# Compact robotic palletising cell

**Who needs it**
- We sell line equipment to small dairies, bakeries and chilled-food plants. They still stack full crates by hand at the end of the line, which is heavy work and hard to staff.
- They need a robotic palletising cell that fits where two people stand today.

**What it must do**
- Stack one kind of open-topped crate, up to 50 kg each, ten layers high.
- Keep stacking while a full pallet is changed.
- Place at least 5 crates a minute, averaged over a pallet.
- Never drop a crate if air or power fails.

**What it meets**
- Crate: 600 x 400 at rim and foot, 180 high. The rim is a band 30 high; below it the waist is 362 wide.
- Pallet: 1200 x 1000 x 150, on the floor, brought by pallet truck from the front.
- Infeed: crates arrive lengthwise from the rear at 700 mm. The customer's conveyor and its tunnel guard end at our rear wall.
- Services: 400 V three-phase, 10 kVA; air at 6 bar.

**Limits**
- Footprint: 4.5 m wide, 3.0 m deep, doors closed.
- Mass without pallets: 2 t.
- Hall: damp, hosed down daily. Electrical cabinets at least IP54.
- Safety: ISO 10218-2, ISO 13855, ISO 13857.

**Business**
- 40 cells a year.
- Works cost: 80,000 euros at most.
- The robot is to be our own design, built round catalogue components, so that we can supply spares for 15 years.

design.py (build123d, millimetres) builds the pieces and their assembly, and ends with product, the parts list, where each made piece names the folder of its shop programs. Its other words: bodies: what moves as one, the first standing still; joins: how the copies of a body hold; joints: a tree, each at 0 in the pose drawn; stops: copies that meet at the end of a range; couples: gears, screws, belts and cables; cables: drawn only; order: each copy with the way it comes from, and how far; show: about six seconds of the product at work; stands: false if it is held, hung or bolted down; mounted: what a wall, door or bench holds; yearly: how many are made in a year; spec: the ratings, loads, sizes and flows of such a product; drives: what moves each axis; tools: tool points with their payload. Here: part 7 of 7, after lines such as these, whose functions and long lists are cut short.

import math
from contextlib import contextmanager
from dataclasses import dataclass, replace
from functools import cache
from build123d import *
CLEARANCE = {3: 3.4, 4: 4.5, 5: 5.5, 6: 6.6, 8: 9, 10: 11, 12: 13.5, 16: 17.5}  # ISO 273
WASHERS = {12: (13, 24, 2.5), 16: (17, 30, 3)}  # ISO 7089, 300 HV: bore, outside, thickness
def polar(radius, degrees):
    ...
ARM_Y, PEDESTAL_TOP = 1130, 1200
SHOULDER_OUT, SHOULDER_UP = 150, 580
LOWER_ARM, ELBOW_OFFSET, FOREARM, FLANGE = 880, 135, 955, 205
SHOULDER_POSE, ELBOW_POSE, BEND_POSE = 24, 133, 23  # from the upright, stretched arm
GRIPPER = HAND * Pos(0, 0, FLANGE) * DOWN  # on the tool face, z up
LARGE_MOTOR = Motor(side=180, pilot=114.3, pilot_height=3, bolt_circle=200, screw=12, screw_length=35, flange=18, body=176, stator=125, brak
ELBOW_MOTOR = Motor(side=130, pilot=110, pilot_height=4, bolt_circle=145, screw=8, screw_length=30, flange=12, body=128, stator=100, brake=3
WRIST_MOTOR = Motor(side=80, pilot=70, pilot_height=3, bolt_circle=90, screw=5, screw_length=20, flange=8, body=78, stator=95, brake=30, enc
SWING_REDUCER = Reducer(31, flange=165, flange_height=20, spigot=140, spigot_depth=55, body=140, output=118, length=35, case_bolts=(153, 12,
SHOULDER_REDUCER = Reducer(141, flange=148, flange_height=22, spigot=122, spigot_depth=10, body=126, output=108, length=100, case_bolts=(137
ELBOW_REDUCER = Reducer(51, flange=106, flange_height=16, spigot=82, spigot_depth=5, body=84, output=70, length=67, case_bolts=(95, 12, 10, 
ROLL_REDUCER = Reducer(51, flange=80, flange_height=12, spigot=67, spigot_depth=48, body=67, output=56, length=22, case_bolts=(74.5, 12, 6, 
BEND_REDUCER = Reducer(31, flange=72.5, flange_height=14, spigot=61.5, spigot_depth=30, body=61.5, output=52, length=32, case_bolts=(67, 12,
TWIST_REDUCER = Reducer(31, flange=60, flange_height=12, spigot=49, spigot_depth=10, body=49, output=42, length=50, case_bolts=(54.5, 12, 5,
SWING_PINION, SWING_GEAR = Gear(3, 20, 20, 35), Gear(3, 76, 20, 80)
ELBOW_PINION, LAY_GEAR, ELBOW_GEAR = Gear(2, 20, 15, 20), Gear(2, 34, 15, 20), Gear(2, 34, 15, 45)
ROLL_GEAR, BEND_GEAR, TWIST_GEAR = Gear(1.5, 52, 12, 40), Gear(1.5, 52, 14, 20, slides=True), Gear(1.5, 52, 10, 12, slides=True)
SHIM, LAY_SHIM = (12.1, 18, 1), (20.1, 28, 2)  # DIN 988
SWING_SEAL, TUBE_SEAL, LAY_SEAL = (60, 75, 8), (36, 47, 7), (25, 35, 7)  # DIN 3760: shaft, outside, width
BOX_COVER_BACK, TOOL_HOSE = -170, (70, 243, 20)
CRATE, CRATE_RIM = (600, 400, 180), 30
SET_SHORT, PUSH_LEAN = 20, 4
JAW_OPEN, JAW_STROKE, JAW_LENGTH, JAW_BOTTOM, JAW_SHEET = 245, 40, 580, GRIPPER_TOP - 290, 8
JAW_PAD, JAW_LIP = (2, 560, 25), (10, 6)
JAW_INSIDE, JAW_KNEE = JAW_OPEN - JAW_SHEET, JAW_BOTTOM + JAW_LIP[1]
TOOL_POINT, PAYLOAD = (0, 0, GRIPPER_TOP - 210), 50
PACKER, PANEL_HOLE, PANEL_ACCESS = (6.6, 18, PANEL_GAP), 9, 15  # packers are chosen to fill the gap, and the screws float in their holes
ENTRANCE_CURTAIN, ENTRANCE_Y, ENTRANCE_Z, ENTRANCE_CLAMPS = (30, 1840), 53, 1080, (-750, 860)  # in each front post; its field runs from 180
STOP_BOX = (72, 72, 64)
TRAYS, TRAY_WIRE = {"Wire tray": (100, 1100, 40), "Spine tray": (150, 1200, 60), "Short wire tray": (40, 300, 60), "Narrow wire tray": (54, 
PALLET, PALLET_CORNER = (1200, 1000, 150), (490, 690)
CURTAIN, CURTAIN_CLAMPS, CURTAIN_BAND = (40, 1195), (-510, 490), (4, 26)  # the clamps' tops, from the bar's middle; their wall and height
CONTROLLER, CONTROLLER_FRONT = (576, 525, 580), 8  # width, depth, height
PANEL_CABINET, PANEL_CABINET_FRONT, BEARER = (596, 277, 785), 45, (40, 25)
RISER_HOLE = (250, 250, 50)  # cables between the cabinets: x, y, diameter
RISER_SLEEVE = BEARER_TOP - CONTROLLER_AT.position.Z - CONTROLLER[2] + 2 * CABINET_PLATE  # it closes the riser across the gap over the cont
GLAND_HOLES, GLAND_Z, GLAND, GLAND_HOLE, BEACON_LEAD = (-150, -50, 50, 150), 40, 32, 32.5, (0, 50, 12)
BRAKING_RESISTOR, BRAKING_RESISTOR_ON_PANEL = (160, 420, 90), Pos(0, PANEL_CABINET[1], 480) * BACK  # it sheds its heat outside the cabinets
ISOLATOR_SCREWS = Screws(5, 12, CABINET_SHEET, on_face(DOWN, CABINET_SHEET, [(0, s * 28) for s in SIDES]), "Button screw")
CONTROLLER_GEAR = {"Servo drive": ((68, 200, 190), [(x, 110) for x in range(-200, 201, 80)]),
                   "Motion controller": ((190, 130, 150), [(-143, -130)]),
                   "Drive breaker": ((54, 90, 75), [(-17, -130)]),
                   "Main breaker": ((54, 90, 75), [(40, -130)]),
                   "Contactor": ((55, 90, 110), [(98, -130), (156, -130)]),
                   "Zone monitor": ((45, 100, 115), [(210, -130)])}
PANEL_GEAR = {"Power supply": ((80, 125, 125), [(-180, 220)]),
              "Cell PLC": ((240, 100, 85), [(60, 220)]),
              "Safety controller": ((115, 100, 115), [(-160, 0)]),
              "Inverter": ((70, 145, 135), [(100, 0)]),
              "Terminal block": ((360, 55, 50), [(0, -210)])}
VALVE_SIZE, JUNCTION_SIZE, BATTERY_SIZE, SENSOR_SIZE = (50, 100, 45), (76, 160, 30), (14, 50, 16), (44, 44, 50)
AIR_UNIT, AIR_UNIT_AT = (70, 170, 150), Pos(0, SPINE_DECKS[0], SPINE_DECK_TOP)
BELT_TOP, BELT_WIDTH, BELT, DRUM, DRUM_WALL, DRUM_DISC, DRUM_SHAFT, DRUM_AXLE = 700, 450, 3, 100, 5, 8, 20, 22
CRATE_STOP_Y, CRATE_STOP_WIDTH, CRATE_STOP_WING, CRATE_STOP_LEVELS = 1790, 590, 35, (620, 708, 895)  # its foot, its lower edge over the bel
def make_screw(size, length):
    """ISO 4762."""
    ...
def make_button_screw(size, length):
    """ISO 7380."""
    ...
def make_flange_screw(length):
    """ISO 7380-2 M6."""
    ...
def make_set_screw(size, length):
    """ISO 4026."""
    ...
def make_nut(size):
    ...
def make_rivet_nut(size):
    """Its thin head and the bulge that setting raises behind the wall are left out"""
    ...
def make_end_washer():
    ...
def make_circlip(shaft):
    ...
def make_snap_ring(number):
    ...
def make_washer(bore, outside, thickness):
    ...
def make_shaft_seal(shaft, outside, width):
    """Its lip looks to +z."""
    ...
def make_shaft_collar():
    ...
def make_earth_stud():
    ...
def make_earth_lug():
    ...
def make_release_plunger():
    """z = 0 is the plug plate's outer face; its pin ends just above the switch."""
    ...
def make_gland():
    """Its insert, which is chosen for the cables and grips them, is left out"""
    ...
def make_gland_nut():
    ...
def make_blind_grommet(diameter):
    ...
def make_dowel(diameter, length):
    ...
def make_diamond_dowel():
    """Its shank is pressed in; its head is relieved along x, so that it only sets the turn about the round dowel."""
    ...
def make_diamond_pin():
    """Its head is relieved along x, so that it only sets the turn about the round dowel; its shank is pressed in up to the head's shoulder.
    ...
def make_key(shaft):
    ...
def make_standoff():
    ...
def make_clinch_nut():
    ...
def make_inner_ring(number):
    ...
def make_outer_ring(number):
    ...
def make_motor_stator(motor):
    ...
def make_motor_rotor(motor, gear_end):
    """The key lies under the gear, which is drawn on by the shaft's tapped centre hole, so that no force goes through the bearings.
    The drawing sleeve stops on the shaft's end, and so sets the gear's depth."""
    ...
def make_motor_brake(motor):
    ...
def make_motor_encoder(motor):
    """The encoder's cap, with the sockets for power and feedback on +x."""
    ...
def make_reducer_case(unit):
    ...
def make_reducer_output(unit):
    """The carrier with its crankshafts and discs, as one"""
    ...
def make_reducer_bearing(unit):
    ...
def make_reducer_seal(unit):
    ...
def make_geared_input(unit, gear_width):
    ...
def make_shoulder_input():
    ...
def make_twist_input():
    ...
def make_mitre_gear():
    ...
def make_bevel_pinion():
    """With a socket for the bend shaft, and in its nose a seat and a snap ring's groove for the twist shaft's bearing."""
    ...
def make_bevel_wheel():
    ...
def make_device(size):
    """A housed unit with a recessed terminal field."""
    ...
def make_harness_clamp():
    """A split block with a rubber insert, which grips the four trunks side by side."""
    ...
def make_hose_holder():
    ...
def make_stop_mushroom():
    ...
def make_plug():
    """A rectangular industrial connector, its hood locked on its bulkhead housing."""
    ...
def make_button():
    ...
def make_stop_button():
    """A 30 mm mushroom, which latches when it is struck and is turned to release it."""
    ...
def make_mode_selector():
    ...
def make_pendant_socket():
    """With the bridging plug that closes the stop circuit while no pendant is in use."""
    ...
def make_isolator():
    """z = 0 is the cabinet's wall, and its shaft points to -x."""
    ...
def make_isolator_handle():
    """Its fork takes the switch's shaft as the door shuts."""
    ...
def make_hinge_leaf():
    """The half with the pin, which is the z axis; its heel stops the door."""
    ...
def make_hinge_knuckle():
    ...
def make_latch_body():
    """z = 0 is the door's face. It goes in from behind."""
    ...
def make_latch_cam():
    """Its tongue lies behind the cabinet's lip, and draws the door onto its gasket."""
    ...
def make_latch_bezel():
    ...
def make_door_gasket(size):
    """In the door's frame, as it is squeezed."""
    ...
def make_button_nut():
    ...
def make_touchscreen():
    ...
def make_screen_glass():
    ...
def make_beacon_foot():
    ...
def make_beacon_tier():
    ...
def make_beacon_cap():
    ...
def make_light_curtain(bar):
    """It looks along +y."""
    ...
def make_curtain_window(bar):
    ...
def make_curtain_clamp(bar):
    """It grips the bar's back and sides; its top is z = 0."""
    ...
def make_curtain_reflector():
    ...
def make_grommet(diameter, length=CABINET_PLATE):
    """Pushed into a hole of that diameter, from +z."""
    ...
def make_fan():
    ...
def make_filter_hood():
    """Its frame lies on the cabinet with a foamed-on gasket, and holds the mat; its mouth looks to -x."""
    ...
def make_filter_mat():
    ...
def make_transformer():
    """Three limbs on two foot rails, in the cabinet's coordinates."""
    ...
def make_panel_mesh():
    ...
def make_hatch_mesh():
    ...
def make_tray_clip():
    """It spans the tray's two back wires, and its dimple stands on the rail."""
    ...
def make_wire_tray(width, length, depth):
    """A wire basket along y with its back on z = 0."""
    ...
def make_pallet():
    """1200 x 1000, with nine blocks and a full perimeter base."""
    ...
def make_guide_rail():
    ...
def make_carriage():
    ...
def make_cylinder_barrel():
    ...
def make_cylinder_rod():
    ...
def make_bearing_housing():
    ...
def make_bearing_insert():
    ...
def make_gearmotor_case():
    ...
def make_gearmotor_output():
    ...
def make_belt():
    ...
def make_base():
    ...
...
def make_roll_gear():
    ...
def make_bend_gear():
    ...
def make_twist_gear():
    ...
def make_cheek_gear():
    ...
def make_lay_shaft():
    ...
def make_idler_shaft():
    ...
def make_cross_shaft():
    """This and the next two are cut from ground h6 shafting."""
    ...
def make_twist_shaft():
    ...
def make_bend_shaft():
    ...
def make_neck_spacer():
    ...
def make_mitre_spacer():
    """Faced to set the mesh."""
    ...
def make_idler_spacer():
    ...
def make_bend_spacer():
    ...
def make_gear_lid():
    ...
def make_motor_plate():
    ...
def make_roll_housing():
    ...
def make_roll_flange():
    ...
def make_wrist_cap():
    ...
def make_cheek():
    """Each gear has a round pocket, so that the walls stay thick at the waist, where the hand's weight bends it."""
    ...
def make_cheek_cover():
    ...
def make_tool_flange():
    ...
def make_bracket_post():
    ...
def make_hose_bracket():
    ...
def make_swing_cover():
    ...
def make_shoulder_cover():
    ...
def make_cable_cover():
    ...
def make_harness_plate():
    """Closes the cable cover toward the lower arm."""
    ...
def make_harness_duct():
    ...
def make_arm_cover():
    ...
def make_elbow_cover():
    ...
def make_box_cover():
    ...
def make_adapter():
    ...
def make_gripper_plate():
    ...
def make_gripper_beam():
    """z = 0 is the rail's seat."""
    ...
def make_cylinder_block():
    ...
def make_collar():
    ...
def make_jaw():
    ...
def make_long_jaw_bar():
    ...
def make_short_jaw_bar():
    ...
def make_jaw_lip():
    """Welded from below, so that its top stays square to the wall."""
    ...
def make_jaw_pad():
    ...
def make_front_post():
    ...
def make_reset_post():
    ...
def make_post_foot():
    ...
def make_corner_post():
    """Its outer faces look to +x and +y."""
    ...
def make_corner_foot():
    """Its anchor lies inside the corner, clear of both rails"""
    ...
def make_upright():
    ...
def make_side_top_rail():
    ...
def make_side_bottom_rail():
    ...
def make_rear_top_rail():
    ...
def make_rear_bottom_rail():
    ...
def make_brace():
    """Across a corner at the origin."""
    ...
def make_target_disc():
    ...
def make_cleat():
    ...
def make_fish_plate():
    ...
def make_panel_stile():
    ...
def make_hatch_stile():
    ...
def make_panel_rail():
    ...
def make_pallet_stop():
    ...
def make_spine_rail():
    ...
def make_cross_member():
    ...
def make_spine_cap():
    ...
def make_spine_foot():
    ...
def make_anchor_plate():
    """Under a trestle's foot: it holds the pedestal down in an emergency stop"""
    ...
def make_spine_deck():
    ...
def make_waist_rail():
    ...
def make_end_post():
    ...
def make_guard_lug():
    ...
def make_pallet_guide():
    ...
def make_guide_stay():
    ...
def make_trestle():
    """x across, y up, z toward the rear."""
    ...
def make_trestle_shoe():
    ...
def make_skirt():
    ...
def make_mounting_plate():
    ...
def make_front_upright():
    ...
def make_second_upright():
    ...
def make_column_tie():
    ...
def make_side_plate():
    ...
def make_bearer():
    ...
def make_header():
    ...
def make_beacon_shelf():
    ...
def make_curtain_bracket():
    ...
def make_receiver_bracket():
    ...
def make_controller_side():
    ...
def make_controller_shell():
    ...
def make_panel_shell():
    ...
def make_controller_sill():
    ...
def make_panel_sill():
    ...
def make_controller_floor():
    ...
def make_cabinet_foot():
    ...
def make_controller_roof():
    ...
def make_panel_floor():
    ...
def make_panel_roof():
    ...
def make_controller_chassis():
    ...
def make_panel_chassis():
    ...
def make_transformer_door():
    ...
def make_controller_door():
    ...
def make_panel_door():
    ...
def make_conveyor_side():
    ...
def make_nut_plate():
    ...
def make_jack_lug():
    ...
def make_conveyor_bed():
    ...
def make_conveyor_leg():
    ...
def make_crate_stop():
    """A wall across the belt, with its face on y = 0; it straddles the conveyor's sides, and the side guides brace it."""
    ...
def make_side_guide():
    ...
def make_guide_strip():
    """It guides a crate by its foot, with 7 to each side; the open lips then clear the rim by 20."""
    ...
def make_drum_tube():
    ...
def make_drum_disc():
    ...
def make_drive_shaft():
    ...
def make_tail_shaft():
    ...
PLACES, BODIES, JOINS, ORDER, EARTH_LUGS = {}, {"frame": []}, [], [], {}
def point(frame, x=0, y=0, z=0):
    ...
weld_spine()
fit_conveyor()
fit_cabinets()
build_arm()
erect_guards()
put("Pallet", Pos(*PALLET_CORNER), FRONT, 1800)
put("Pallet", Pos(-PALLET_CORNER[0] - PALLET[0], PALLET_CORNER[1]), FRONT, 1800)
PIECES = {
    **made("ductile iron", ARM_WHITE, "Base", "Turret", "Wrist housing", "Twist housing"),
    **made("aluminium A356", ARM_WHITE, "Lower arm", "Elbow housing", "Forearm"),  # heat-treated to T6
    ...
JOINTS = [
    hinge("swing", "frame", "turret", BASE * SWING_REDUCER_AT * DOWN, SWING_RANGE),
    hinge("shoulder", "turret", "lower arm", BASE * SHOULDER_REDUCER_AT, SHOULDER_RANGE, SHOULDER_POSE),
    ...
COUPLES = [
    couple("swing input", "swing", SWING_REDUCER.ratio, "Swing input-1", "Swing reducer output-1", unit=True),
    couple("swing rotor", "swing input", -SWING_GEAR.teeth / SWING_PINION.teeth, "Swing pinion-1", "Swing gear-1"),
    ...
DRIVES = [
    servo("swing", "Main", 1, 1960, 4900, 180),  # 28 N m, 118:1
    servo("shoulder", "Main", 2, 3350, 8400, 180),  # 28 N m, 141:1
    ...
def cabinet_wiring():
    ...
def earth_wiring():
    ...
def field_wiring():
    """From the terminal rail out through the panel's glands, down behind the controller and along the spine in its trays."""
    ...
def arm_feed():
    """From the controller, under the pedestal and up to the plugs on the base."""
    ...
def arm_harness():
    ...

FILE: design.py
# Supply rails
#   400 V 3-phase, 25 A: mains cable > isolator > main breaker > two contactors in series > transformer > drive breaker, set to 11 A > the six servo drives, looped through.
#   The motion controller holds the drives to 4.9 kW together, so that the whole cell stays within 10 kVA.
#   The secondary's star point and the core are earthed, so an earth fault trips the drive breaker.
#   DC link: the six drives' links are joined. What the arm gives back as it brakes or lowers a crate goes through drive 5's chopper > 9 mm cable, 3 x 2.5 + 2 x 0.5 mm2 > braking resistor.
#   The resistor's thermal switch > drive 5, whose fault stops the arm and drops both contactors.
#   400 V 3-phase, 6 A: main breaker > breakers on the terminal rail > 24 V power supply, and inverter > infeed gear motor (0.6 A).
#   24 V, 20 A: power supply > PLC, safety controller, motion controller and through it the zone monitor; brakes 2.7 A in all, fans 2 x 0.25 A, curtains 1.3 A, screen, beacon, sensors and valves 1 A.
#   3.6 V: battery in the base > plug 4 > the six absolute encoders.
#   Earth, 6 mm2: mains cable > studs in the three cabinets > their doors, the terminal rail and the frame. Arm and guards are bolted to the frame on bare metal,
#   and each motor cable has its earth core.
#   Air, 6 bar: service unit > plug 4 > air trunk > junction > tool hose > valve block > cylinders. The block's check valves keep a crate held if the air fails.
# Motors and brakes (each drive switches both leads of its brake; the release board in the base frees a brake by hand, and touches neither lead until its button is pressed)
#   axis 1: drive 1 > plug 1 > 10 mm cable, 4 x 2.5 + 2 x 0.75 mm2, 18 A, and 45 A peak for a second (1.56 N m/A).      axis 2: drive 2 > plug 2, the same.
#   axis 3: drive 3 > plug 3 > 8 mm trunk, 4 x 1.5 + 2 x 0.5 mm2, 17 A peak > junction > motor.
#   axes 4 to 6: drives 4 to 6 > plug 3 > 11 mm trunk, 12 x 0.75 + 6 x 0.35 mm2, 8 A peak > junction > motors.
# Inputs
#   Encoders > 6 mm cables (axes 1, 2) and the signal trunk (axes 3 to 6, valve coils, reed switches.
#   The red stop button on the panel's door > safety controller. Both stop boxes, the four light curtains and each bay's own two buttons > terminal rail > safety controller.
#   Mode selector, and the pendant's stop and enabling switch > zone monitor, which passes the pendant's data on to the motion controller.
#   Bay and pallet sensors; screen, blue and green door buttons and beacon > PLC.
#   Fans, controller buttons and the transformer's thermal cut-out > motion controller.
# Stop circuit, two channels
#   Safety controller > zone monitor > motion controller, which brakes the arm; after 0.3 s at most > the six drives' safe torque off and brake control, looped through.
#   The zone monitor does the same by itself if the arm nears a limit. A stop button also drops both contactors, the inverter's safe torque off and the air's dump valve.
# Entering a bay (ISO 10218-2, ISO 13855)
#   Each bay has its entrance curtain and its inner curtain, and one of the two is always live. The arm stacks in one bay while the other's pallet is changed.
#   A bay's black button asks to enter, and a full pallet does so by itself. The arm leaves that bay; the zone monitor then shuts it out of it, and the safety controller swaps that bay's curtains.
#   Broken while it is live, any curtain stops the arm and the infeed. Only the bay's blue button, pressed from outside with both its curtains clear, gives the bay back to the arm.
#   In teach the arm moves at 250 mm/s at most, and only while the enabling switch is held.
CABLES = [*cabinet_wiring(), *earth_wiring(), *field_wiring(), *arm_feed(), *arm_harness()]


def reach(x, y, z, lean=0):
    """The joint values that put the tool face there, looking down and square to the cell; it may lean, with its outer side down."""
    swing, (aside, above) = -math.degrees(math.atan2(x, y - ARM_Y)), polar(FLANGE, 90 - lean)
    out, up = math.hypot(x, y - ARM_Y) - SHOULDER_OUT + aside, z + above - PEDESTAL_TOP - SHOULDER_UP
    span, upper = math.hypot(out, up), math.hypot(FOREARM, ELBOW_OFFSET)
    shoulder = math.degrees(math.atan2(out, up) - math.acos((LOWER_ARM**2 + span**2 - upper**2) / (2 * LOWER_ARM * span)))
    elbow = 180 - math.degrees(math.acos((LOWER_ARM**2 + upper**2 - span**2) / (2 * LOWER_ARM * upper)) - math.atan2(ELBOW_OFFSET, FOREARM))
    values = {"swing": swing, "shoulder": shoulder - SHOULDER_POSE, "elbow": elbow - ELBOW_POSE, "bend": 180 + lean - shoulder - elbow - BEND_POSE, "twist": swing}
    return {name: round(value, 1) for name, value in values.items()}


def jaws(stroke):
    return {"right jaw": stroke, "left jaw": stroke}


CARRY, PICK_Y = CRATE[2] - CRATE_RIM - JAW_KNEE, CRATE_STOP_Y + CRATE[0] / 2  # from a crate's bottom up to the tool face
LAST_X, LAST_Y, LAYER = PALLET_CORNER[0] + PALLET[0] - CRATE[1] / 2, PALLET_CORNER[1] + CRATE[0] / 2, PALLET[2] + CARRY
SET_X, FREE_X = LAST_X + SET_SHORT, LAST_X + SET_SHORT - (JAW_LIP[0] - JAW_PAD[0]) - 1
PUSH_X, PUSH_Z = LAST_X + CRATE[1] / 2 - (JAW_INSIDE - JAW_LIP[0]) - JAW_BOTTOM * math.sin(math.radians(PUSH_LEAN)), LAYER + CRATE_RIM + 2  # the open outer lip lies against the rim
SHOW = [
    {"move": {**reach(0, PICK_Y, BELT_TOP + CARRY), "infeed": 360}, "seconds": 0.5},
    {"move": jaws(JAW_INSIDE - JAW_PAD[0] - CRATE[1] / 2), "seconds": 0.3},
    {"move": reach(0, PICK_Y, 1410), "seconds": 0.3},
    {"move": reach(0, PICK_Y - 80, 1610), "seconds": 0.3},
    {"move": reach(1090, 1190, 1610), "seconds": 1.0},
    {"move": reach(SET_X, LAST_Y, LAYER + 250), "seconds": 0.6},
    {"move": reach(SET_X, LAST_Y, LAYER), "seconds": 0.3},
    {"move": {"right jaw": 0, **reach(FREE_X, LAST_Y, LAYER)}, "seconds": 0.3},
    {"move": reach(FREE_X, LAST_Y, LAYER + 70), "seconds": 0.2},
    {"move": {"left jaw": 0, **reach(PUSH_X + SET_SHORT + 10, LAST_Y, PUSH_Z, PUSH_LEAN)}, "seconds": 0.3},
    {"move": reach(PUSH_X, LAST_Y, PUSH_Z, PUSH_LEAN), "seconds": 0.2},
    {"move": reach(LAST_X, LAST_Y, LAYER + 250), "seconds": 0.3},
    {"move": reach(900, 1190, 1660), "seconds": 0.7},
    {"move": reach(-900, 1190, 1660), "seconds": 1.3},
    {"move": {"roll": 35}, "seconds": 0.3},
    {"move": {"roll": 0}, "seconds": 0.3},
    {"move": reach(0, PICK_Y - 80, 1610), "seconds": 0.8},
    {"move": {name: 0 for name in ("swing", "shoulder", "elbow", "bend", "twist")}, "seconds": 0.3},
]

if __name__ == "__main__":
    assembly = Compound(children=[
        *[at * make_spine_rail() for at in PLACES["Spine rail"]],  # Spine rail
        *[at * make_cross_member() for at in PLACES["Cross member"]],  # Cross member
        *[at * make_spine_deck() for at in PLACES["Spine deck"]],  # Spine deck
        *[at * make_spine_foot() for at in PLACES["Spine foot"]],  # Spine foot
        *[at * make_anchor_plate() for at in PLACES["Anchor plate"]],  # Anchor plate
        *[at * make_spine_cap() for at in PLACES["Spine cap"]],  # Spine cap
        *[at * make_guard_lug() for at in PLACES["Guard lug"]],  # Guard lug
        *[at * make_pallet_guide() for at in PLACES["Pallet guide"]],  # Pallet guide
        *[at * make_guide_stay() for at in PLACES["Guide stay"]],  # Guide stay
        *[at * make_trestle_shoe() for at in PLACES["Trestle shoe"]],  # Trestle shoe
        *[at * make_conveyor_bed() for at in PLACES["Conveyor bed"]],  # Conveyor bed
        *[at * make_conveyor_side() for at in PLACES["Conveyor side"]],  # Conveyor side
        *[at * make_crate_stop() for at in PLACES["Crate stop"]],  # Crate stop
        *[at * make_side_guide() for at in PLACES["Side guide"]],  # Side guide
        *[at * make_jack_lug() for at in PLACES["Jack lug"]],  # Jack lug
        *[at * make_conveyor_leg() for at in PLACES["Conveyor leg"]],  # Conveyor leg
        *[at * make_mounting_plate() for at in PLACES["Mounting plate"]],  # Mounting plate
        *[at * make_trestle() for at in PLACES["Trestle"]],  # Trestle
        *[at * make_skirt() for at in PLACES["Skirt"]],  # Skirt
        *[at * make_front_upright() for at in PLACES["Front upright"]],  # Front upright
        *[at * make_second_upright() for at in PLACES["Second upright"]],  # Second upright
        *[at * make_column_tie() for at in PLACES["Column tie"]],  # Column tie
        *[at * make_end_post() for at in PLACES["End post"]],  # End post
        *[at * make_waist_rail() for at in PLACES["Waist rail"]],  # Waist rail
        *[at * make_wire_tray(*TRAYS["Short wire tray"]) for at in PLACES["Short wire tray"]],  # Short wire tray
        *[at * make_wire_tray(*TRAYS["Spine tray"]) for at in PLACES["Spine tray"]],  # Spine tray
        *[at * make_curtain_bracket() for at in PLACES["Curtain bracket"]],  # Curtain bracket
        *[at * make_bearer() for at in PLACES["Bearer"]],  # Bearer
        *[at * make_side_plate() for at in PLACES["Side plate"]],  # Side plate
        *[at * make_earth_stud() for at in PLACES["Earth stud"]],  # Earth stud
        *[at * make_earth_lug() for at in PLACES["Earth lug"]],  # Earth lug
        *[at * make_nut(6) for at in PLACES["Nut M6"]],  # Nut M6
        *[at * make_wire_tray(*TRAYS["Wire tray"]) for at in PLACES["Wire tray"]],  # Wire tray
        *[at * make_header() for at in PLACES["Header"]],  # Header
        *[at * make_beacon_shelf() for at in PLACES["Beacon shelf"]],  # Beacon shelf
        *[at * make_nut_plate() for at in PLACES["Nut plate"]],  # Nut plate
        *[at * make_drive_shaft() for at in PLACES["Drive shaft"]],  # Drive shaft
        *[at * make_drum_disc() for at in PLACES["Drum disc"]],  # Drum disc
        *[at * make_drum_tube() for at in PLACES["Drum tube"]],  # Drum tube
        *[at * make_key(20) for at in PLACES["Key 6x4"]],  # Key 6x4
        *[at * make_gearmotor_case() for at in PLACES["Gearmotor case"]],  # Gearmotor case
        *[at * make_gearmotor_output() for at in PLACES["Gearmotor output"]],  # Gearmotor output
        *[at * make_end_washer() for at in PLACES["End washer"]],  # End washer
        *[at * make_bearing_housing() for at in PLACES["Bearing housing"]],  # Bearing housing
        *[at * make_bearing_insert() for at in PLACES["Bearing insert"]],  # Bearing insert
        *[at * make_tail_shaft() for at in PLACES["Tail shaft"]],  # Tail shaft
        *[at * make_belt() for at in PLACES["Belt"]],  # Belt
        *[at * make_guide_strip() for at in PLACES["Guide strip"]],  # Guide strip
        *[at * make_rivet_nut(5) for at in PLACES["Rivet nut M5"]],  # Rivet nut M5
        *[at * make_device(SENSOR_SIZE) for at in PLACES["Photocell"]],  # Photocell
        *[at * make_device(AIR_UNIT) for at in PLACES["Air service unit"]],  # Air service unit
        *[at * make_rivet_nut(6) for at in PLACES["Rivet nut M6"]],  # Rivet nut M6
        *[at * make_controller_floor() for at in PLACES["Controller floor"]],  # Controller floor
        *[at * make_cabinet_foot() for at in PLACES["Cabinet foot"]],  # Cabinet foot
        *[at * make_controller_shell() for at in PLACES["Controller shell"]],  # Controller shell
        *[at * make_controller_side() for at in PLACES["Controller side"]],  # Controller side
        *[at * make_clinch_nut() for at in PLACES["Clinch nut"]],  # Clinch nut
        *[at * make_controller_roof() for at in PLACES["Controller roof"]],  # Controller roof
        *[at * make_blind_grommet(GLAND_HOLE) for at in PLACES["Blind grommet"]],  # Blind grommet
        *[at * make_blind_grommet(RISER_HOLE[2]) for at in PLACES["Floor plug"]],  # Floor plug
        *[at * make_blind_grommet(CLEARANCE[ISOLATOR_SCREWS.size]) for at in PLACES["Wall plug"]],  # Wall plug
        *[at * make_gland() for at in PLACES["Gland"]],  # Gland
        *[at * make_gland_nut() for at in PLACES["Gland nut"]],  # Gland nut
        *[at * make_grommet(RISER_HOLE[2]) for at in PLACES["Riser grommet"]],  # Riser grommet
        *[at * make_fan() for at in PLACES["Fan"]],  # Fan
        *[at * make_filter_hood() for at in PLACES["Filter hood"]],  # Filter hood
        *[at * make_filter_mat() for at in PLACES["Filter mat"]],  # Filter mat
        *[at * make_nut(4) for at in PLACES["Nut M4"]],  # Nut M4
        *[at * make_transformer() for at in PLACES["Transformer"]],  # Transformer
        *[at * make_controller_chassis() for at in PLACES["Controller chassis"]],  # Controller chassis
        *[at * make_panel_floor() for at in PLACES["Panel floor"]],  # Panel floor
        *[at * make_panel_shell() for at in PLACES["Panel shell"]],  # Panel shell
        *[at * make_panel_chassis() for at in PLACES["Panel chassis"]],  # Panel chassis
        *[at * make_panel_roof() for at in PLACES["Panel roof"]],  # Panel roof
        *[at * make_grommet(BEACON_LEAD[2]) for at in PLACES["Lead grommet"]],  # Lead grommet
        *[at * make_grommet(RISER_HOLE[2], RISER_SLEEVE) for at in PLACES["Riser sleeve"]],  # Riser sleeve
        *[at * make_device(BRAKING_RESISTOR) for at in PLACES["Braking resistor"]],  # Braking resistor
        *[at * make_device(CONTROLLER_GEAR["Servo drive"][0]) for at in PLACES["Servo drive"]],  # Servo drive
        *[at * make_device(CONTROLLER_GEAR["Motion controller"][0]) for at in PLACES["Motion controller"]],  # Motion controller
        *[at * make_device(CONTROLLER_GEAR["Main breaker"][0]) for at in PLACES["Main breaker"]],  # Main breaker
        *[at * make_device(CONTROLLER_GEAR["Contactor"][0]) for at in PLACES["Contactor"]],  # Contactor
        *[at * make_device(CONTROLLER_GEAR["Drive breaker"][0]) for at in PLACES["Drive breaker"]],  # Drive breaker
        *[at * make_device(CONTROLLER_GEAR["Zone monitor"][0]) for at in PLACES["Zone monitor"]],  # Zone monitor
        *[at * make_device(PANEL_GEAR["Power supply"][0]) for at in PLACES["Power supply"]],  # Power supply
        *[at * make_device(PANEL_GEAR["Cell PLC"][0]) for at in PLACES["Cell PLC"]],  # Cell PLC
        *[at * make_device(PANEL_GEAR["Safety controller"][0]) for at in PLACES["Safety controller"]],  # Safety controller
        *[at * make_device(PANEL_GEAR["Inverter"][0]) for at in PLACES["Inverter"]],  # Inverter
        *[at * make_device(PANEL_GEAR["Terminal block"][0]) for at in PLACES["Terminal block"]],  # Terminal block
        *[at * make_transformer_door() for at in PLACES["Transformer door"]],  # Transformer door
        *[at * make_controller_door() for at in PLACES["Controller door"]],  # Controller door
        *[at * make_isolator() for at in PLACES["Isolator"]],  # Isolator
        *[at * make_isolator_handle() for at in PLACES["Isolator handle"]],  # Isolator handle
        *[at * make_hinge_leaf() for at in PLACES["Hinge leaf"]],  # Hinge leaf
        *[at * make_hinge_knuckle() for at in PLACES["Hinge knuckle"]],  # Hinge knuckle
        *[at * make_latch_body() for at in PLACES["Latch body"]],  # Latch body
        *[at * make_latch_cam() for at in PLACES["Latch cam"]],  # Latch cam
        *[at * make_latch_bezel() for at in PLACES["Latch bezel"]],  # Latch bezel
        *[at * make_controller_sill() for at in PLACES["Controller sill"]],  # Controller sill
        *[at * make_panel_sill() for at in PLACES["Panel sill"]],  # Panel sill
        *[at * make_door_gasket(CONTROLLER) for at in PLACES["Controller gasket"]],  # Controller gasket
        *[at * make_door_gasket(PANEL_CABINET) for at in PLACES["Panel gasket"]],  # Panel gasket
        *[at * make_button_nut() for at in PLACES["Button nut"]],  # Button nut
        *[at * make_button() for at in PLACES["Controller button"]],  # Controller button
        *[at * make_panel_door() for at in PLACES["Panel door"]],  # Panel door
        *[at * make_touchscreen() for at in PLACES["Touchscreen"]],  # Touchscreen
        *[at * make_screen_glass() for at in PLACES["Screen glass"]],  # Screen glass
        *[at * make_button() for at in PLACES["Blue button"]],  # Blue button
        *[at * make_button() for at in PLACES["Green button"]],  # Green button
        *[at * make_stop_button() for at in PLACES["Red button"]],  # Red button
        *[at * make_mode_selector() for at in PLACES["Mode selector"]],  # Mode selector
        *[at * make_pendant_socket() for at in PLACES["Pendant socket"]],  # Pendant socket
        *[at * make_beacon_tier() for at in PLACES["Blue beacon tier"]],  # Blue beacon tier
        *[at * make_beacon_tier() for at in PLACES["Green beacon tier"]],  # Green beacon tier
        *[at * make_beacon_tier() for at in PLACES["Yellow beacon tier"]],  # Yellow beacon tier
        *[at * make_beacon_tier() for at in PLACES["Red beacon tier"]],  # Red beacon tier
        *[at * make_beacon_foot() for at in PLACES["Beacon foot"]],  # Beacon foot
        *[at * make_beacon_cap() for at in PLACES["Beacon cap"]],  # Beacon cap
        *[at * make_device(SENSOR_SIZE) for at in PLACES["Bay sensor"]],  # Bay sensor
        *[at * make_curtain_reflector() for at in PLACES["Curtain reflector"]],  # Curtain reflector
        *[at * make_light_curtain(CURTAIN) for at in PLACES["Curtain sender"]],  # Curtain sender
        *[at * make_curtain_window(CURTAIN) for at in PLACES["Curtain window"]],  # Curtain window
        *[at * make_curtain_clamp(CURTAIN) for at in PLACES["Curtain clamp"]],  # Curtain clamp
        *[at * make_dowel(12, 40) for at in PLACES["Dowel 12x40"]],  # Dowel 12x40
        *[at * make_diamond_pin() for at in PLACES["Diamond pin"]],  # Diamond pin
        *[at * make_turret() for at in PLACES["Turret"]],  # Turret
        *[at * make_reducer_case(SWING_REDUCER) for at in PLACES["Swing reducer case"]],  # Swing reducer case
        *[at * make_reducer_output(SWING_REDUCER) for at in PLACES["Swing reducer output"]],  # Swing reducer output
        *[at * make_reducer_bearing(SWING_REDUCER) for at in PLACES["Swing main bearing"]],  # Swing main bearing
        *[at * make_reducer_seal(SWING_REDUCER) for at in PLACES["Swing lip seal"]],  # Swing lip seal
        *[at * make_geared_input(SWING_REDUCER, SWING_GEAR.width) for at in PLACES["Swing input"]],  # Swing input
        *[at * make_swing_gear() for at in PLACES["Swing gear"]],  # Swing gear
        *[at * make_base() for at in PLACES["Base"]],  # Base
        *[at * make_plug_plate() for at in PLACES["Plug plate"]],  # Plug plate
        *[at * make_standoff() for at in PLACES["Standoff"]],  # Standoff
        *[at * make_release_board() for at in PLACES["Release board"]],  # Release board
        *[at * make_release_plunger() for at in PLACES["Release plunger"]],  # Release plunger
        *[at * make_device(BATTERY_SIZE) for at in PLACES["Encoder battery"]],  # Encoder battery
        *[at * make_plug() for at in PLACES["Plug"]],  # Plug
        *[at * make_motor_stator(LARGE_MOTOR) for at in PLACES["Main motor stator"]],  # Main motor stator
        *[at * make_motor_brake(LARGE_MOTOR) for at in PLACES["Main motor brake"]],  # Main motor brake
        *[at * make_motor_encoder(LARGE_MOTOR) for at in PLACES["Main motor encoder"]],  # Main motor encoder
        *[at * make_motor_rotor(LARGE_MOTOR, 30) for at in PLACES["Main motor rotor"]],  # Main motor rotor
        *[at * make_swing_pinion() for at in PLACES["Swing pinion"]],  # Swing pinion
        *[at * make_reducer_case(SHOULDER_REDUCER) for at in PLACES["Shoulder reducer case"]],  # Shoulder reducer case
        *[at * make_reducer_output(SHOULDER_REDUCER) for at in PLACES["Shoulder reducer output"]],  # Shoulder reducer output
        *[at * make_reducer_bearing(SHOULDER_REDUCER) for at in PLACES["Shoulder main bearing"]],  # Shoulder main bearing
        *[at * make_reducer_seal(SHOULDER_REDUCER) for at in PLACES["Shoulder lip seal"]],  # Shoulder lip seal
        *[at * make_shoulder_input() for at in PLACES["Shoulder input"]],  # Shoulder input
        *[at * make_lower_arm() for at in PLACES["Lower arm"]],  # Lower arm
        *[at * make_washer(*WASHERS[16]) for at in PLACES["Washer M16"]],  # Washer M16
        *[at * make_washer(*WASHERS[12]) for at in PLACES["Washer M12"]],  # Washer M12
        *[at * make_harness_clamp() for at in PLACES["Harness clamp"]],  # Harness clamp

        *[at * make_elbow_housing() for at in PLACES["Elbow housing"]],  # Elbow housing
        *[at * make_gear_lid() for at in PLACES["Gear lid"]],  # Gear lid
        *[at * make_shaft_seal(*LAY_SEAL) for at in PLACES["Lay seal"]],  # Lay seal
        *[at * make_shaft_seal(*TUBE_SEAL) for at in PLACES["Tube seal"]],  # Tube seal
        *[at * make_shaft_seal(*SWING_SEAL) for at in PLACES["Swing seal"]],  # Swing seal
        *[at * make_lay_gear() for at in PLACES["Lay gear"]],  # Lay gear
        *[at * make_grommet(TOOL_HOSE[2]) for at in PLACES["Hose grommet"]],  # Hose grommet
        *[at * make_lay_shaft() for at in PLACES["Lay shaft"]],  # Lay shaft
        *[at * make_inner_ring("6004") for at in PLACES["Bearing 6004 inner ring"]],  # Bearing 6004 inner ring
        *[at * make_outer_ring("6004") for at in PLACES["Bearing 6004 outer ring"]],  # Bearing 6004 outer ring
        *[at * make_elbow_pinion() for at in PLACES["Elbow pinion"]],  # Elbow pinion
        *[at * make_reducer_case(ELBOW_REDUCER) for at in PLACES["Elbow reducer case"]],  # Elbow reducer case
        *[at * make_reducer_output(ELBOW_REDUCER) for at in PLACES["Elbow reducer output"]],  # Elbow reducer output
        *[at * make_reducer_bearing(ELBOW_REDUCER) for at in PLACES["Elbow main bearing"]],  # Elbow main bearing
        *[at * make_reducer_seal(ELBOW_REDUCER) for at in PLACES["Elbow lip seal"]],  # Elbow lip seal
        *[at * make_geared_input(ELBOW_REDUCER, ELBOW_GEAR.width) for at in PLACES["Elbow input"]],  # Elbow input
        *[at * make_elbow_gear() for at in PLACES["Elbow gear"]],  # Elbow gear
        *[at * make_motor_stator(ELBOW_MOTOR) for at in PLACES["Elbow motor stator"]],  # Elbow motor stator
        *[at * make_motor_brake(ELBOW_MOTOR) for at in PLACES["Elbow motor brake"]],  # Elbow motor brake
        *[at * make_motor_encoder(ELBOW_MOTOR) for at in PLACES["Elbow motor encoder"]],  # Elbow motor encoder
        *[at * make_motor_rotor(ELBOW_MOTOR, 20) for at in PLACES["Elbow motor rotor"]],  # Elbow motor rotor
        *[at * make_roll_housing() for at in PLACES["Roll housing"]],  # Roll housing
        *[at * make_reducer_case(ROLL_REDUCER) for at in PLACES["Roll reducer case"]],  # Roll reducer case
        *[at * make_reducer_output(ROLL_REDUCER) for at in PLACES["Roll reducer output"]],  # Roll reducer output
        *[at * make_reducer_bearing(ROLL_REDUCER) for at in PLACES["Roll main bearing"]],  # Roll main bearing
        *[at * make_reducer_seal(ROLL_REDUCER) for at in PLACES["Roll lip seal"]],  # Roll lip seal
        *[at * make_geared_input(ROLL_REDUCER, ROLL_GEAR.width) for at in PLACES["Roll input"]],  # Roll input
        *[at * make_roll_gear() for at in PLACES["Roll gear"]],  # Roll gear
        *[at * make_roll_flange() for at in PLACES["Roll flange"]],  # Roll flange
        *[at * make_forearm() for at in PLACES["Forearm"]],  # Forearm
        *[at * make_wrist_housing() for at in PLACES["Wrist housing"]],  # Wrist housing
        *[at * make_bevel_pinion() for at in PLACES["Bevel pinion"]],  # Bevel pinion
        *[at * make_inner_ring("6801") for at in PLACES["Bearing 6801 inner ring"]],  # Bearing 6801 inner ring
        *[at * make_outer_ring("6801") for at in PLACES["Bearing 6801 outer ring"]],  # Bearing 6801 outer ring
        *[at * make_bend_shaft() for at in PLACES["Bend shaft"]],  # Bend shaft
        *[at * make_shaft_collar() for at in PLACES["Shaft collar"]],  # Shaft collar
        *[at * make_inner_ring("6204") for at in PLACES["Bearing 6204 inner ring"]],  # Bearing 6204 inner ring
        *[at * make_outer_ring("6204") for at in PLACES["Bearing 6204 outer ring"]],  # Bearing 6204 outer ring
        *[at * make_neck_spacer() for at in PLACES["Neck spacer"]],  # Neck spacer
        *[at * make_inner_ring("6804") for at in PLACES["Bearing 6804 inner ring"]],  # Bearing 6804 inner ring
        *[at * make_outer_ring("6804") for at in PLACES["Bearing 6804 outer ring"]],  # Bearing 6804 outer ring
        *[at * make_twist_shaft() for at in PLACES["Twist shaft"]],  # Twist shaft
        *[at * make_mitre_spacer() for at in PLACES["Mitre spacer"]],  # Mitre spacer
        *[at * make_key(12) for at in PLACES["Key 4x4"]],  # Key 4x4
        *[at * make_mitre_gear() for at in PLACES["Mitre gear"]],  # Mitre gear
        *[at * make_circlip(12) for at in PLACES["Circlip"]],  # Circlip
        *[at * make_circlip(20) for at in PLACES["Large circlip"]],  # Large circlip
        *[at * make_washer(*SHIM) for at in PLACES["Shim"]],  # Shim
        *[at * make_washer(*LAY_SHIM) for at in PLACES["Lay shim"]],  # Lay shim
        *[at * make_snap_ring("6801") for at in PLACES["Snap ring 21"]],  # Snap ring 21
        *[at * make_snap_ring("6001") for at in PLACES["Snap ring 28"]],  # Snap ring 28
        *[at * make_idler_spacer() for at in PLACES["Idler spacer"]],  # Idler spacer
        *[at * make_bend_spacer() for at in PLACES["Bend spacer"]],  # Bend spacer
        *[at * make_cross_shaft() for at in PLACES["Cross shaft"]],  # Cross shaft
        *[at * make_inner_ring("6001") for at in PLACES["Bearing 6001 inner ring"]],  # Bearing 6001 inner ring
        *[at * make_outer_ring("6001") for at in PLACES["Bearing 6001 outer ring"]],  # Bearing 6001 outer ring
        *[at * make_wrist_cap() for at in PLACES["Wrist cap"]],  # Wrist cap
        *[at * make_reducer_case(BEND_REDUCER) for at in PLACES["Bend reducer case"]],  # Bend reducer case
        *[at * make_reducer_output(BEND_REDUCER) for at in PLACES["Bend reducer output"]],  # Bend reducer output
        *[at * make_reducer_bearing(BEND_REDUCER) for at in PLACES["Bend main bearing"]],  # Bend main bearing
        *[at * make_reducer_seal(BEND_REDUCER) for at in PLACES["Bend lip seal"]],  # Bend lip seal
        *[at * make_geared_input(BEND_REDUCER, 11) for at in PLACES["Bend input"]],  # Bend input
        *[at * make_bevel_wheel() for at in PLACES["Bevel wheel"]],  # Bevel wheel
        *[at * make_twist_housing() for at in PLACES["Twist housing"]],  # Twist housing
        *[at * make_idler_shaft() for at in PLACES["Idler shaft"]],  # Idler shaft
        *[at * make_reducer_case(TWIST_REDUCER) for at in PLACES["Twist reducer case"]],  # Twist reducer case
        *[at * make_reducer_output(TWIST_REDUCER) for at in PLACES["Twist reducer output"]],  # Twist reducer output
        *[at * make_reducer_bearing(TWIST_REDUCER) for at in PLACES["Twist main bearing"]],  # Twist main bearing
        *[at * make_reducer_seal(TWIST_REDUCER) for at in PLACES["Twist lip seal"]],  # Twist lip seal
        *[at * make_twist_input() for at in PLACES["Twist input"]],  # Twist input
        *[at * make_cheek() for at in PLACES["Cheek"]],  # Cheek
        *[at * make_cheek_gear() for at in PLACES["Cheek gear"]],  # Cheek gear
        *[at * make_cheek_cover() for at in PLACES["Cheek cover"]],  # Cheek cover
        *[at * make_tool_flange() for at in PLACES["Tool flange"]],  # Tool flange
        *[at * make_dowel(8, 16) for at in PLACES["Dowel 8x16"]],  # Dowel 8x16
        *[at * make_diamond_dowel() for at in PLACES["Diamond pin 8x16"]],  # Diamond pin 8x16
        *[at * make_bend_gear() for at in PLACES["Bend gear"]],  # Bend gear
        *[at * make_twist_gear() for at in PLACES["Twist gear"]],  # Twist gear
        *[at * make_motor_plate() for at in PLACES["Motor plate"]],  # Motor plate
        *[at * make_motor_stator(WRIST_MOTOR) for at in PLACES["Wrist motor stator"]],  # Wrist motor stator
        *[at * make_motor_brake(WRIST_MOTOR) for at in PLACES["Wrist motor brake"]],  # Wrist motor brake
        *[at * make_motor_encoder(WRIST_MOTOR) for at in PLACES["Wrist motor encoder"]],  # Wrist motor encoder
        *[at * make_motor_rotor(WRIST_MOTOR, 16) for at in PLACES["Wrist motor rotor"]],  # Wrist motor rotor
        *[at * make_wrist_pinion() for at in PLACES["Wrist pinion"]],  # Wrist pinion
        *[at * make_device(JUNCTION_SIZE) for at in PLACES["Harness junction"]],  # Harness junction
        *[at * make_harness_plate() for at in PLACES["Harness plate"]],  # Harness plate
        *[at * make_harness_duct() for at in PLACES["Harness duct"]],  # Harness duct
        *[at * make_swing_cover() for at in PLACES["Swing cover"]],  # Swing cover
        *[at * make_shoulder_cover() for at in PLACES["Shoulder cover"]],  # Shoulder cover
        *[at * make_cable_cover() for at in PLACES["Cable cover"]],  # Cable cover
        *[at * make_arm_cover() for at in PLACES["Arm cover"]],  # Arm cover
        *[at * make_elbow_cover() for at in PLACES["Elbow cover"]],  # Elbow cover
        *[at * make_box_cover() for at in PLACES["Box cover"]],  # Box cover
        *[at * make_bracket_post() for at in PLACES["Bracket post"]],  # Bracket post
        *[at * make_hose_bracket() for at in PLACES["Hose bracket"]],  # Hose bracket
        *[at * make_hose_holder() for at in PLACES["Hose holder"]],  # Hose holder
        *[at * make_gripper_plate() for at in PLACES["Gripper plate"]],  # Gripper plate
        *[at * make_gripper_beam() for at in PLACES["Gripper beam"]],  # Gripper beam
        *[at * make_cylinder_block() for at in PLACES["Cylinder block"]],  # Cylinder block
        *[at * make_long_jaw_bar() for at in PLACES["Long jaw bar"]],  # Long jaw bar
        *[at * make_short_jaw_bar() for at in PLACES["Short jaw bar"]],  # Short jaw bar
        *[at * make_collar() for at in PLACES["Collar"]],  # Collar
        *[at * make_adapter() for at in PLACES["Adapter"]],  # Adapter
        *[at * make_carriage() for at in PLACES["Carriage"]],  # Carriage
        *[at * make_guide_rail() for at in PLACES["Guide rail"]],  # Guide rail
        *[at * make_cylinder_barrel() for at in PLACES["Cylinder barrel"]],  # Cylinder barrel
        *[at * make_cylinder_rod() for at in PLACES["Cylinder rod"]],  # Cylinder rod
        *[at * make_jaw() for at in PLACES["Jaw"]],  # Jaw
        *[at * make_jaw_lip() for at in PLACES["Jaw lip"]],  # Jaw lip
        *[at * make_jaw_pad() for at in PLACES["Jaw pad"]],  # Jaw pad
        *[at * make_device(VALVE_SIZE) for at in PLACES["Valve block"]],  # Valve block
        *[at * make_rear_top_rail() for at in PLACES["Rear top rail"]],  # Rear top rail
        *[at * make_upright() for at in PLACES["Upright"]],  # Upright
        *[at * make_rear_bottom_rail() for at in PLACES["Rear bottom rail"]],  # Rear bottom rail
        *[at * make_receiver_bracket() for at in PLACES["Receiver bracket"]],  # Receiver bracket
        *[at * make_cleat() for at in PLACES["Cleat"]],  # Cleat
        *[at * make_light_curtain(CURTAIN) for at in PLACES["Curtain receiver"]],  # Curtain receiver
        *[at * make_target_disc() for at in PLACES["Target disc"]],  # Target disc
        *[at * make_front_post() for at in PLACES["Front post"]],  # Front post
        *[at * make_post_foot() for at in PLACES["Post foot"]],  # Post foot
        *[at * make_side_bottom_rail() for at in PLACES["Side bottom rail"]],  # Side bottom rail
        *[at * make_side_top_rail() for at in PLACES["Side top rail"]],  # Side top rail
        *[at * make_corner_post() for at in PLACES["Corner post"]],  # Corner post
        *[at * make_corner_foot() for at in PLACES["Corner foot"]],  # Corner foot
        *[at * make_wire_tray(*TRAYS["Narrow wire tray"]) for at in PLACES["Narrow wire tray"]],  # Narrow wire tray
        *[at * make_tray_clip() for at in PLACES["Tray clip"]],  # Tray clip
        *[at * make_fish_plate() for at in PLACES["Fish plate"]],  # Fish plate
        *[at * make_brace() for at in PLACES["Brace"]],  # Brace
        *[at * make_pallet_stop() for at in PLACES["Pallet stop"]],  # Pallet stop
        *[at * make_device(SENSOR_SIZE) for at in PLACES["Pallet sensor"]],  # Pallet sensor
        *[at * make_device(STOP_BOX) for at in PLACES["Stop box"]],  # Stop box
        *[at * make_stop_mushroom() for at in PLACES["Stop mushroom"]],  # Stop mushroom
        *[at * make_panel_stile() for at in PLACES["Panel stile"]],  # Panel stile
        *[at * make_panel_rail() for at in PLACES["Panel rail"]],  # Panel rail
        *[at * make_panel_mesh() for at in PLACES["Panel mesh"]],  # Panel mesh
        *[at * make_washer(*PACKER) for at in PLACES["Packer"]],  # Packer
        *[at * make_flange_screw(16) for at in PLACES["Flange screw M6x16"]],  # Flange screw M6x16
        *[at * make_flange_screw(20) for at in PLACES["Flange screw M6x20"]],  # Flange screw M6x20
        *[at * make_reset_post() for at in PLACES["Reset post"]],  # Reset post
        *[at * make_hatch_stile() for at in PLACES["Hatch stile"]],  # Hatch stile
        *[at * make_hatch_mesh() for at in PLACES["Hatch mesh"]],  # Hatch mesh
        *[at * make_button() for at in PLACES["Black button"]],  # Black button
        *[at * make_light_curtain(ENTRANCE_CURTAIN) for at in PLACES["Entrance curtain"]],  # Entrance curtain
        *[at * make_curtain_window(ENTRANCE_CURTAIN) for at in PLACES["Entrance window"]],  # Entrance window
        *[at * make_curtain_clamp(ENTRANCE_CURTAIN) for at in PLACES["Entrance clamp"]],  # Entrance clamp
        *[at * make_pallet() for at in PLACES["Pallet"]],  # Pallet
        *[at * make_button_screw(4, 12) for at in PLACES["Button screw M4x12"]],  # Button screw M4x12
        *[at * make_button_screw(4, 35) for at in PLACES["Button screw M4x35"]],  # Button screw M4x35
        *[at * make_button_screw(5, 8) for at in PLACES["Button screw M5x8"]],  # Button screw M5x8
        *[at * make_button_screw(5, 12) for at in PLACES["Button screw M5x12"]],  # Button screw M5x12
        *[at * make_button_screw(5, 16) for at in PLACES["Button screw M5x16"]],  # Button screw M5x16
        *[at * make_button_screw(6, 10) for at in PLACES["Button screw M6x10"]],  # Button screw M6x10
        *[at * make_button_screw(6, 16) for at in PLACES["Button screw M6x16"]],  # Button screw M6x16
        *[at * make_button_screw(6, 20) for at in PLACES["Button screw M6x20"]],  # Button screw M6x20
        *[at * make_button_screw(8, 16) for at in PLACES["Button screw M8x16"]],  # Button screw M8x16
        *[at * make_button_screw(8, 20) for at in PLACES["Button screw M8x20"]],  # Button screw M8x20
        *[at * make_screw(3, 8) for at in PLACES["Screw M3x8"]],  # Screw M3x8
        *[at * make_screw(4, 8) for at in PLACES["Screw M4x8"]],  # Screw M4x8
        *[at * make_screw(4, 12) for at in PLACES["Screw M4x12"]],  # Screw M4x12
        *[at * make_set_screw(5, 5) for at in PLACES["Set screw M5x5"]],  # Set screw M5x5
        *[at * make_screw(5, 8) for at in PLACES["Screw M5x8"]],  # Screw M5x8
        *[at * make_screw(5, 12) for at in PLACES["Screw M5x12"]],  # Screw M5x12
        *[at * make_screw(5, 16) for at in PLACES["Screw M5x16"]],  # Screw M5x16
        *[at * make_screw(5, 20) for at in PLACES["Screw M5x20"]],  # Screw M5x20
        *[at * make_screw(5, 35) for at in PLACES["Screw M5x35"]],  # Screw M5x35
        *[at * make_set_screw(6, 6) for at in PLACES["Set screw M6x6"]],  # Set screw M6x6
        *[at * make_screw(6, 16) for at in PLACES["Screw M6x16"]],  # Screw M6x16
        *[at * make_screw(6, 20) for at in PLACES["Screw M6x20"]],  # Screw M6x20
        *[at * make_screw(6, 25) for at in PLACES["Screw M6x25"]],  # Screw M6x25
        *[at * make_screw(6, 90) for at in PLACES["Screw M6x90"]],  # Screw M6x90
        *[at * make_set_screw(8, 8) for at in PLACES["Set screw M8x8"]],  # Set screw M8x8
        *[at * make_screw(8, 25) for at in PLACES["Screw M8x25"]],  # Screw M8x25
        *[at * make_screw(8, 30) for at in PLACES["Screw M8x30"]],  # Screw M8x30
        *[at * make_screw(8, 35) for at in PLACES["Screw M8x35"]],  # Screw M8x35
        *[at * make_screw(10, 25) for at in PLACES["Screw M10x25"]],  # Screw M10x25
        *[at * make_screw(10, 35) for at in PLACES["Screw M10x35"]],  # Screw M10x35
        *[at * make_set_screw(12, 12) for at in PLACES["Set screw M12x12"]],  # Set screw M12x12
        *[at * make_screw(12, 35) for at in PLACES["Screw M12x35"]],  # Screw M12x35
        *[at * make_screw(12, 40) for at in PLACES["Screw M12x40"]],  # Screw M12x40
        *[at * make_screw(12, 45) for at in PLACES["Screw M12x45"]],  # Screw M12x45
        *[at * make_screw(16, 45) for at in PLACES["Screw M16x45"]],  # Screw M16x45
        *[at * make_screw(16, 55) for at in PLACES["Screw M16x55"]],  # Screw M16x55
    ])

product = {
    "name": "Compact robotic palletising cell",
    "yearly": 40,
    "pieces": PIECES,
    "bodies": BODIES,
    "joins": JOINS,
    "joints": JOINTS,
    "stops": [{"joint": jaw, "at": at, "between": [f"Cylinder rod-{k}", f"Cylinder barrel-{k}"]} for k, jaw in enumerate(("right jaw", "left jaw"), 1) for at in (0, JAW_STROKE)],
    "couples": COUPLES,
    "drives": DRIVES,
    "tools": [{"on": "Gripper plate-1", "at": point(GRIPPER, *TOOL_POINT), "payload_kg": PAYLOAD}],
    "cables": CABLES,
    "order": ORDER,
    "show": SHOW,
    # It is bolted to the floor through its feet; the anchors belong to the site. The floor also holds the pallets, but they only stand on it
    "stands": False,
    "mounted": [f"{foot}-{k + 1}" for foot in ("Anchor plate", "Spine foot", "Post foot", "Corner foot", "Pallet") for k in range(len(PLACES[foot]))],
    "spec": {"grams": 1600000, "volts": 400, "watts": 10000},
}
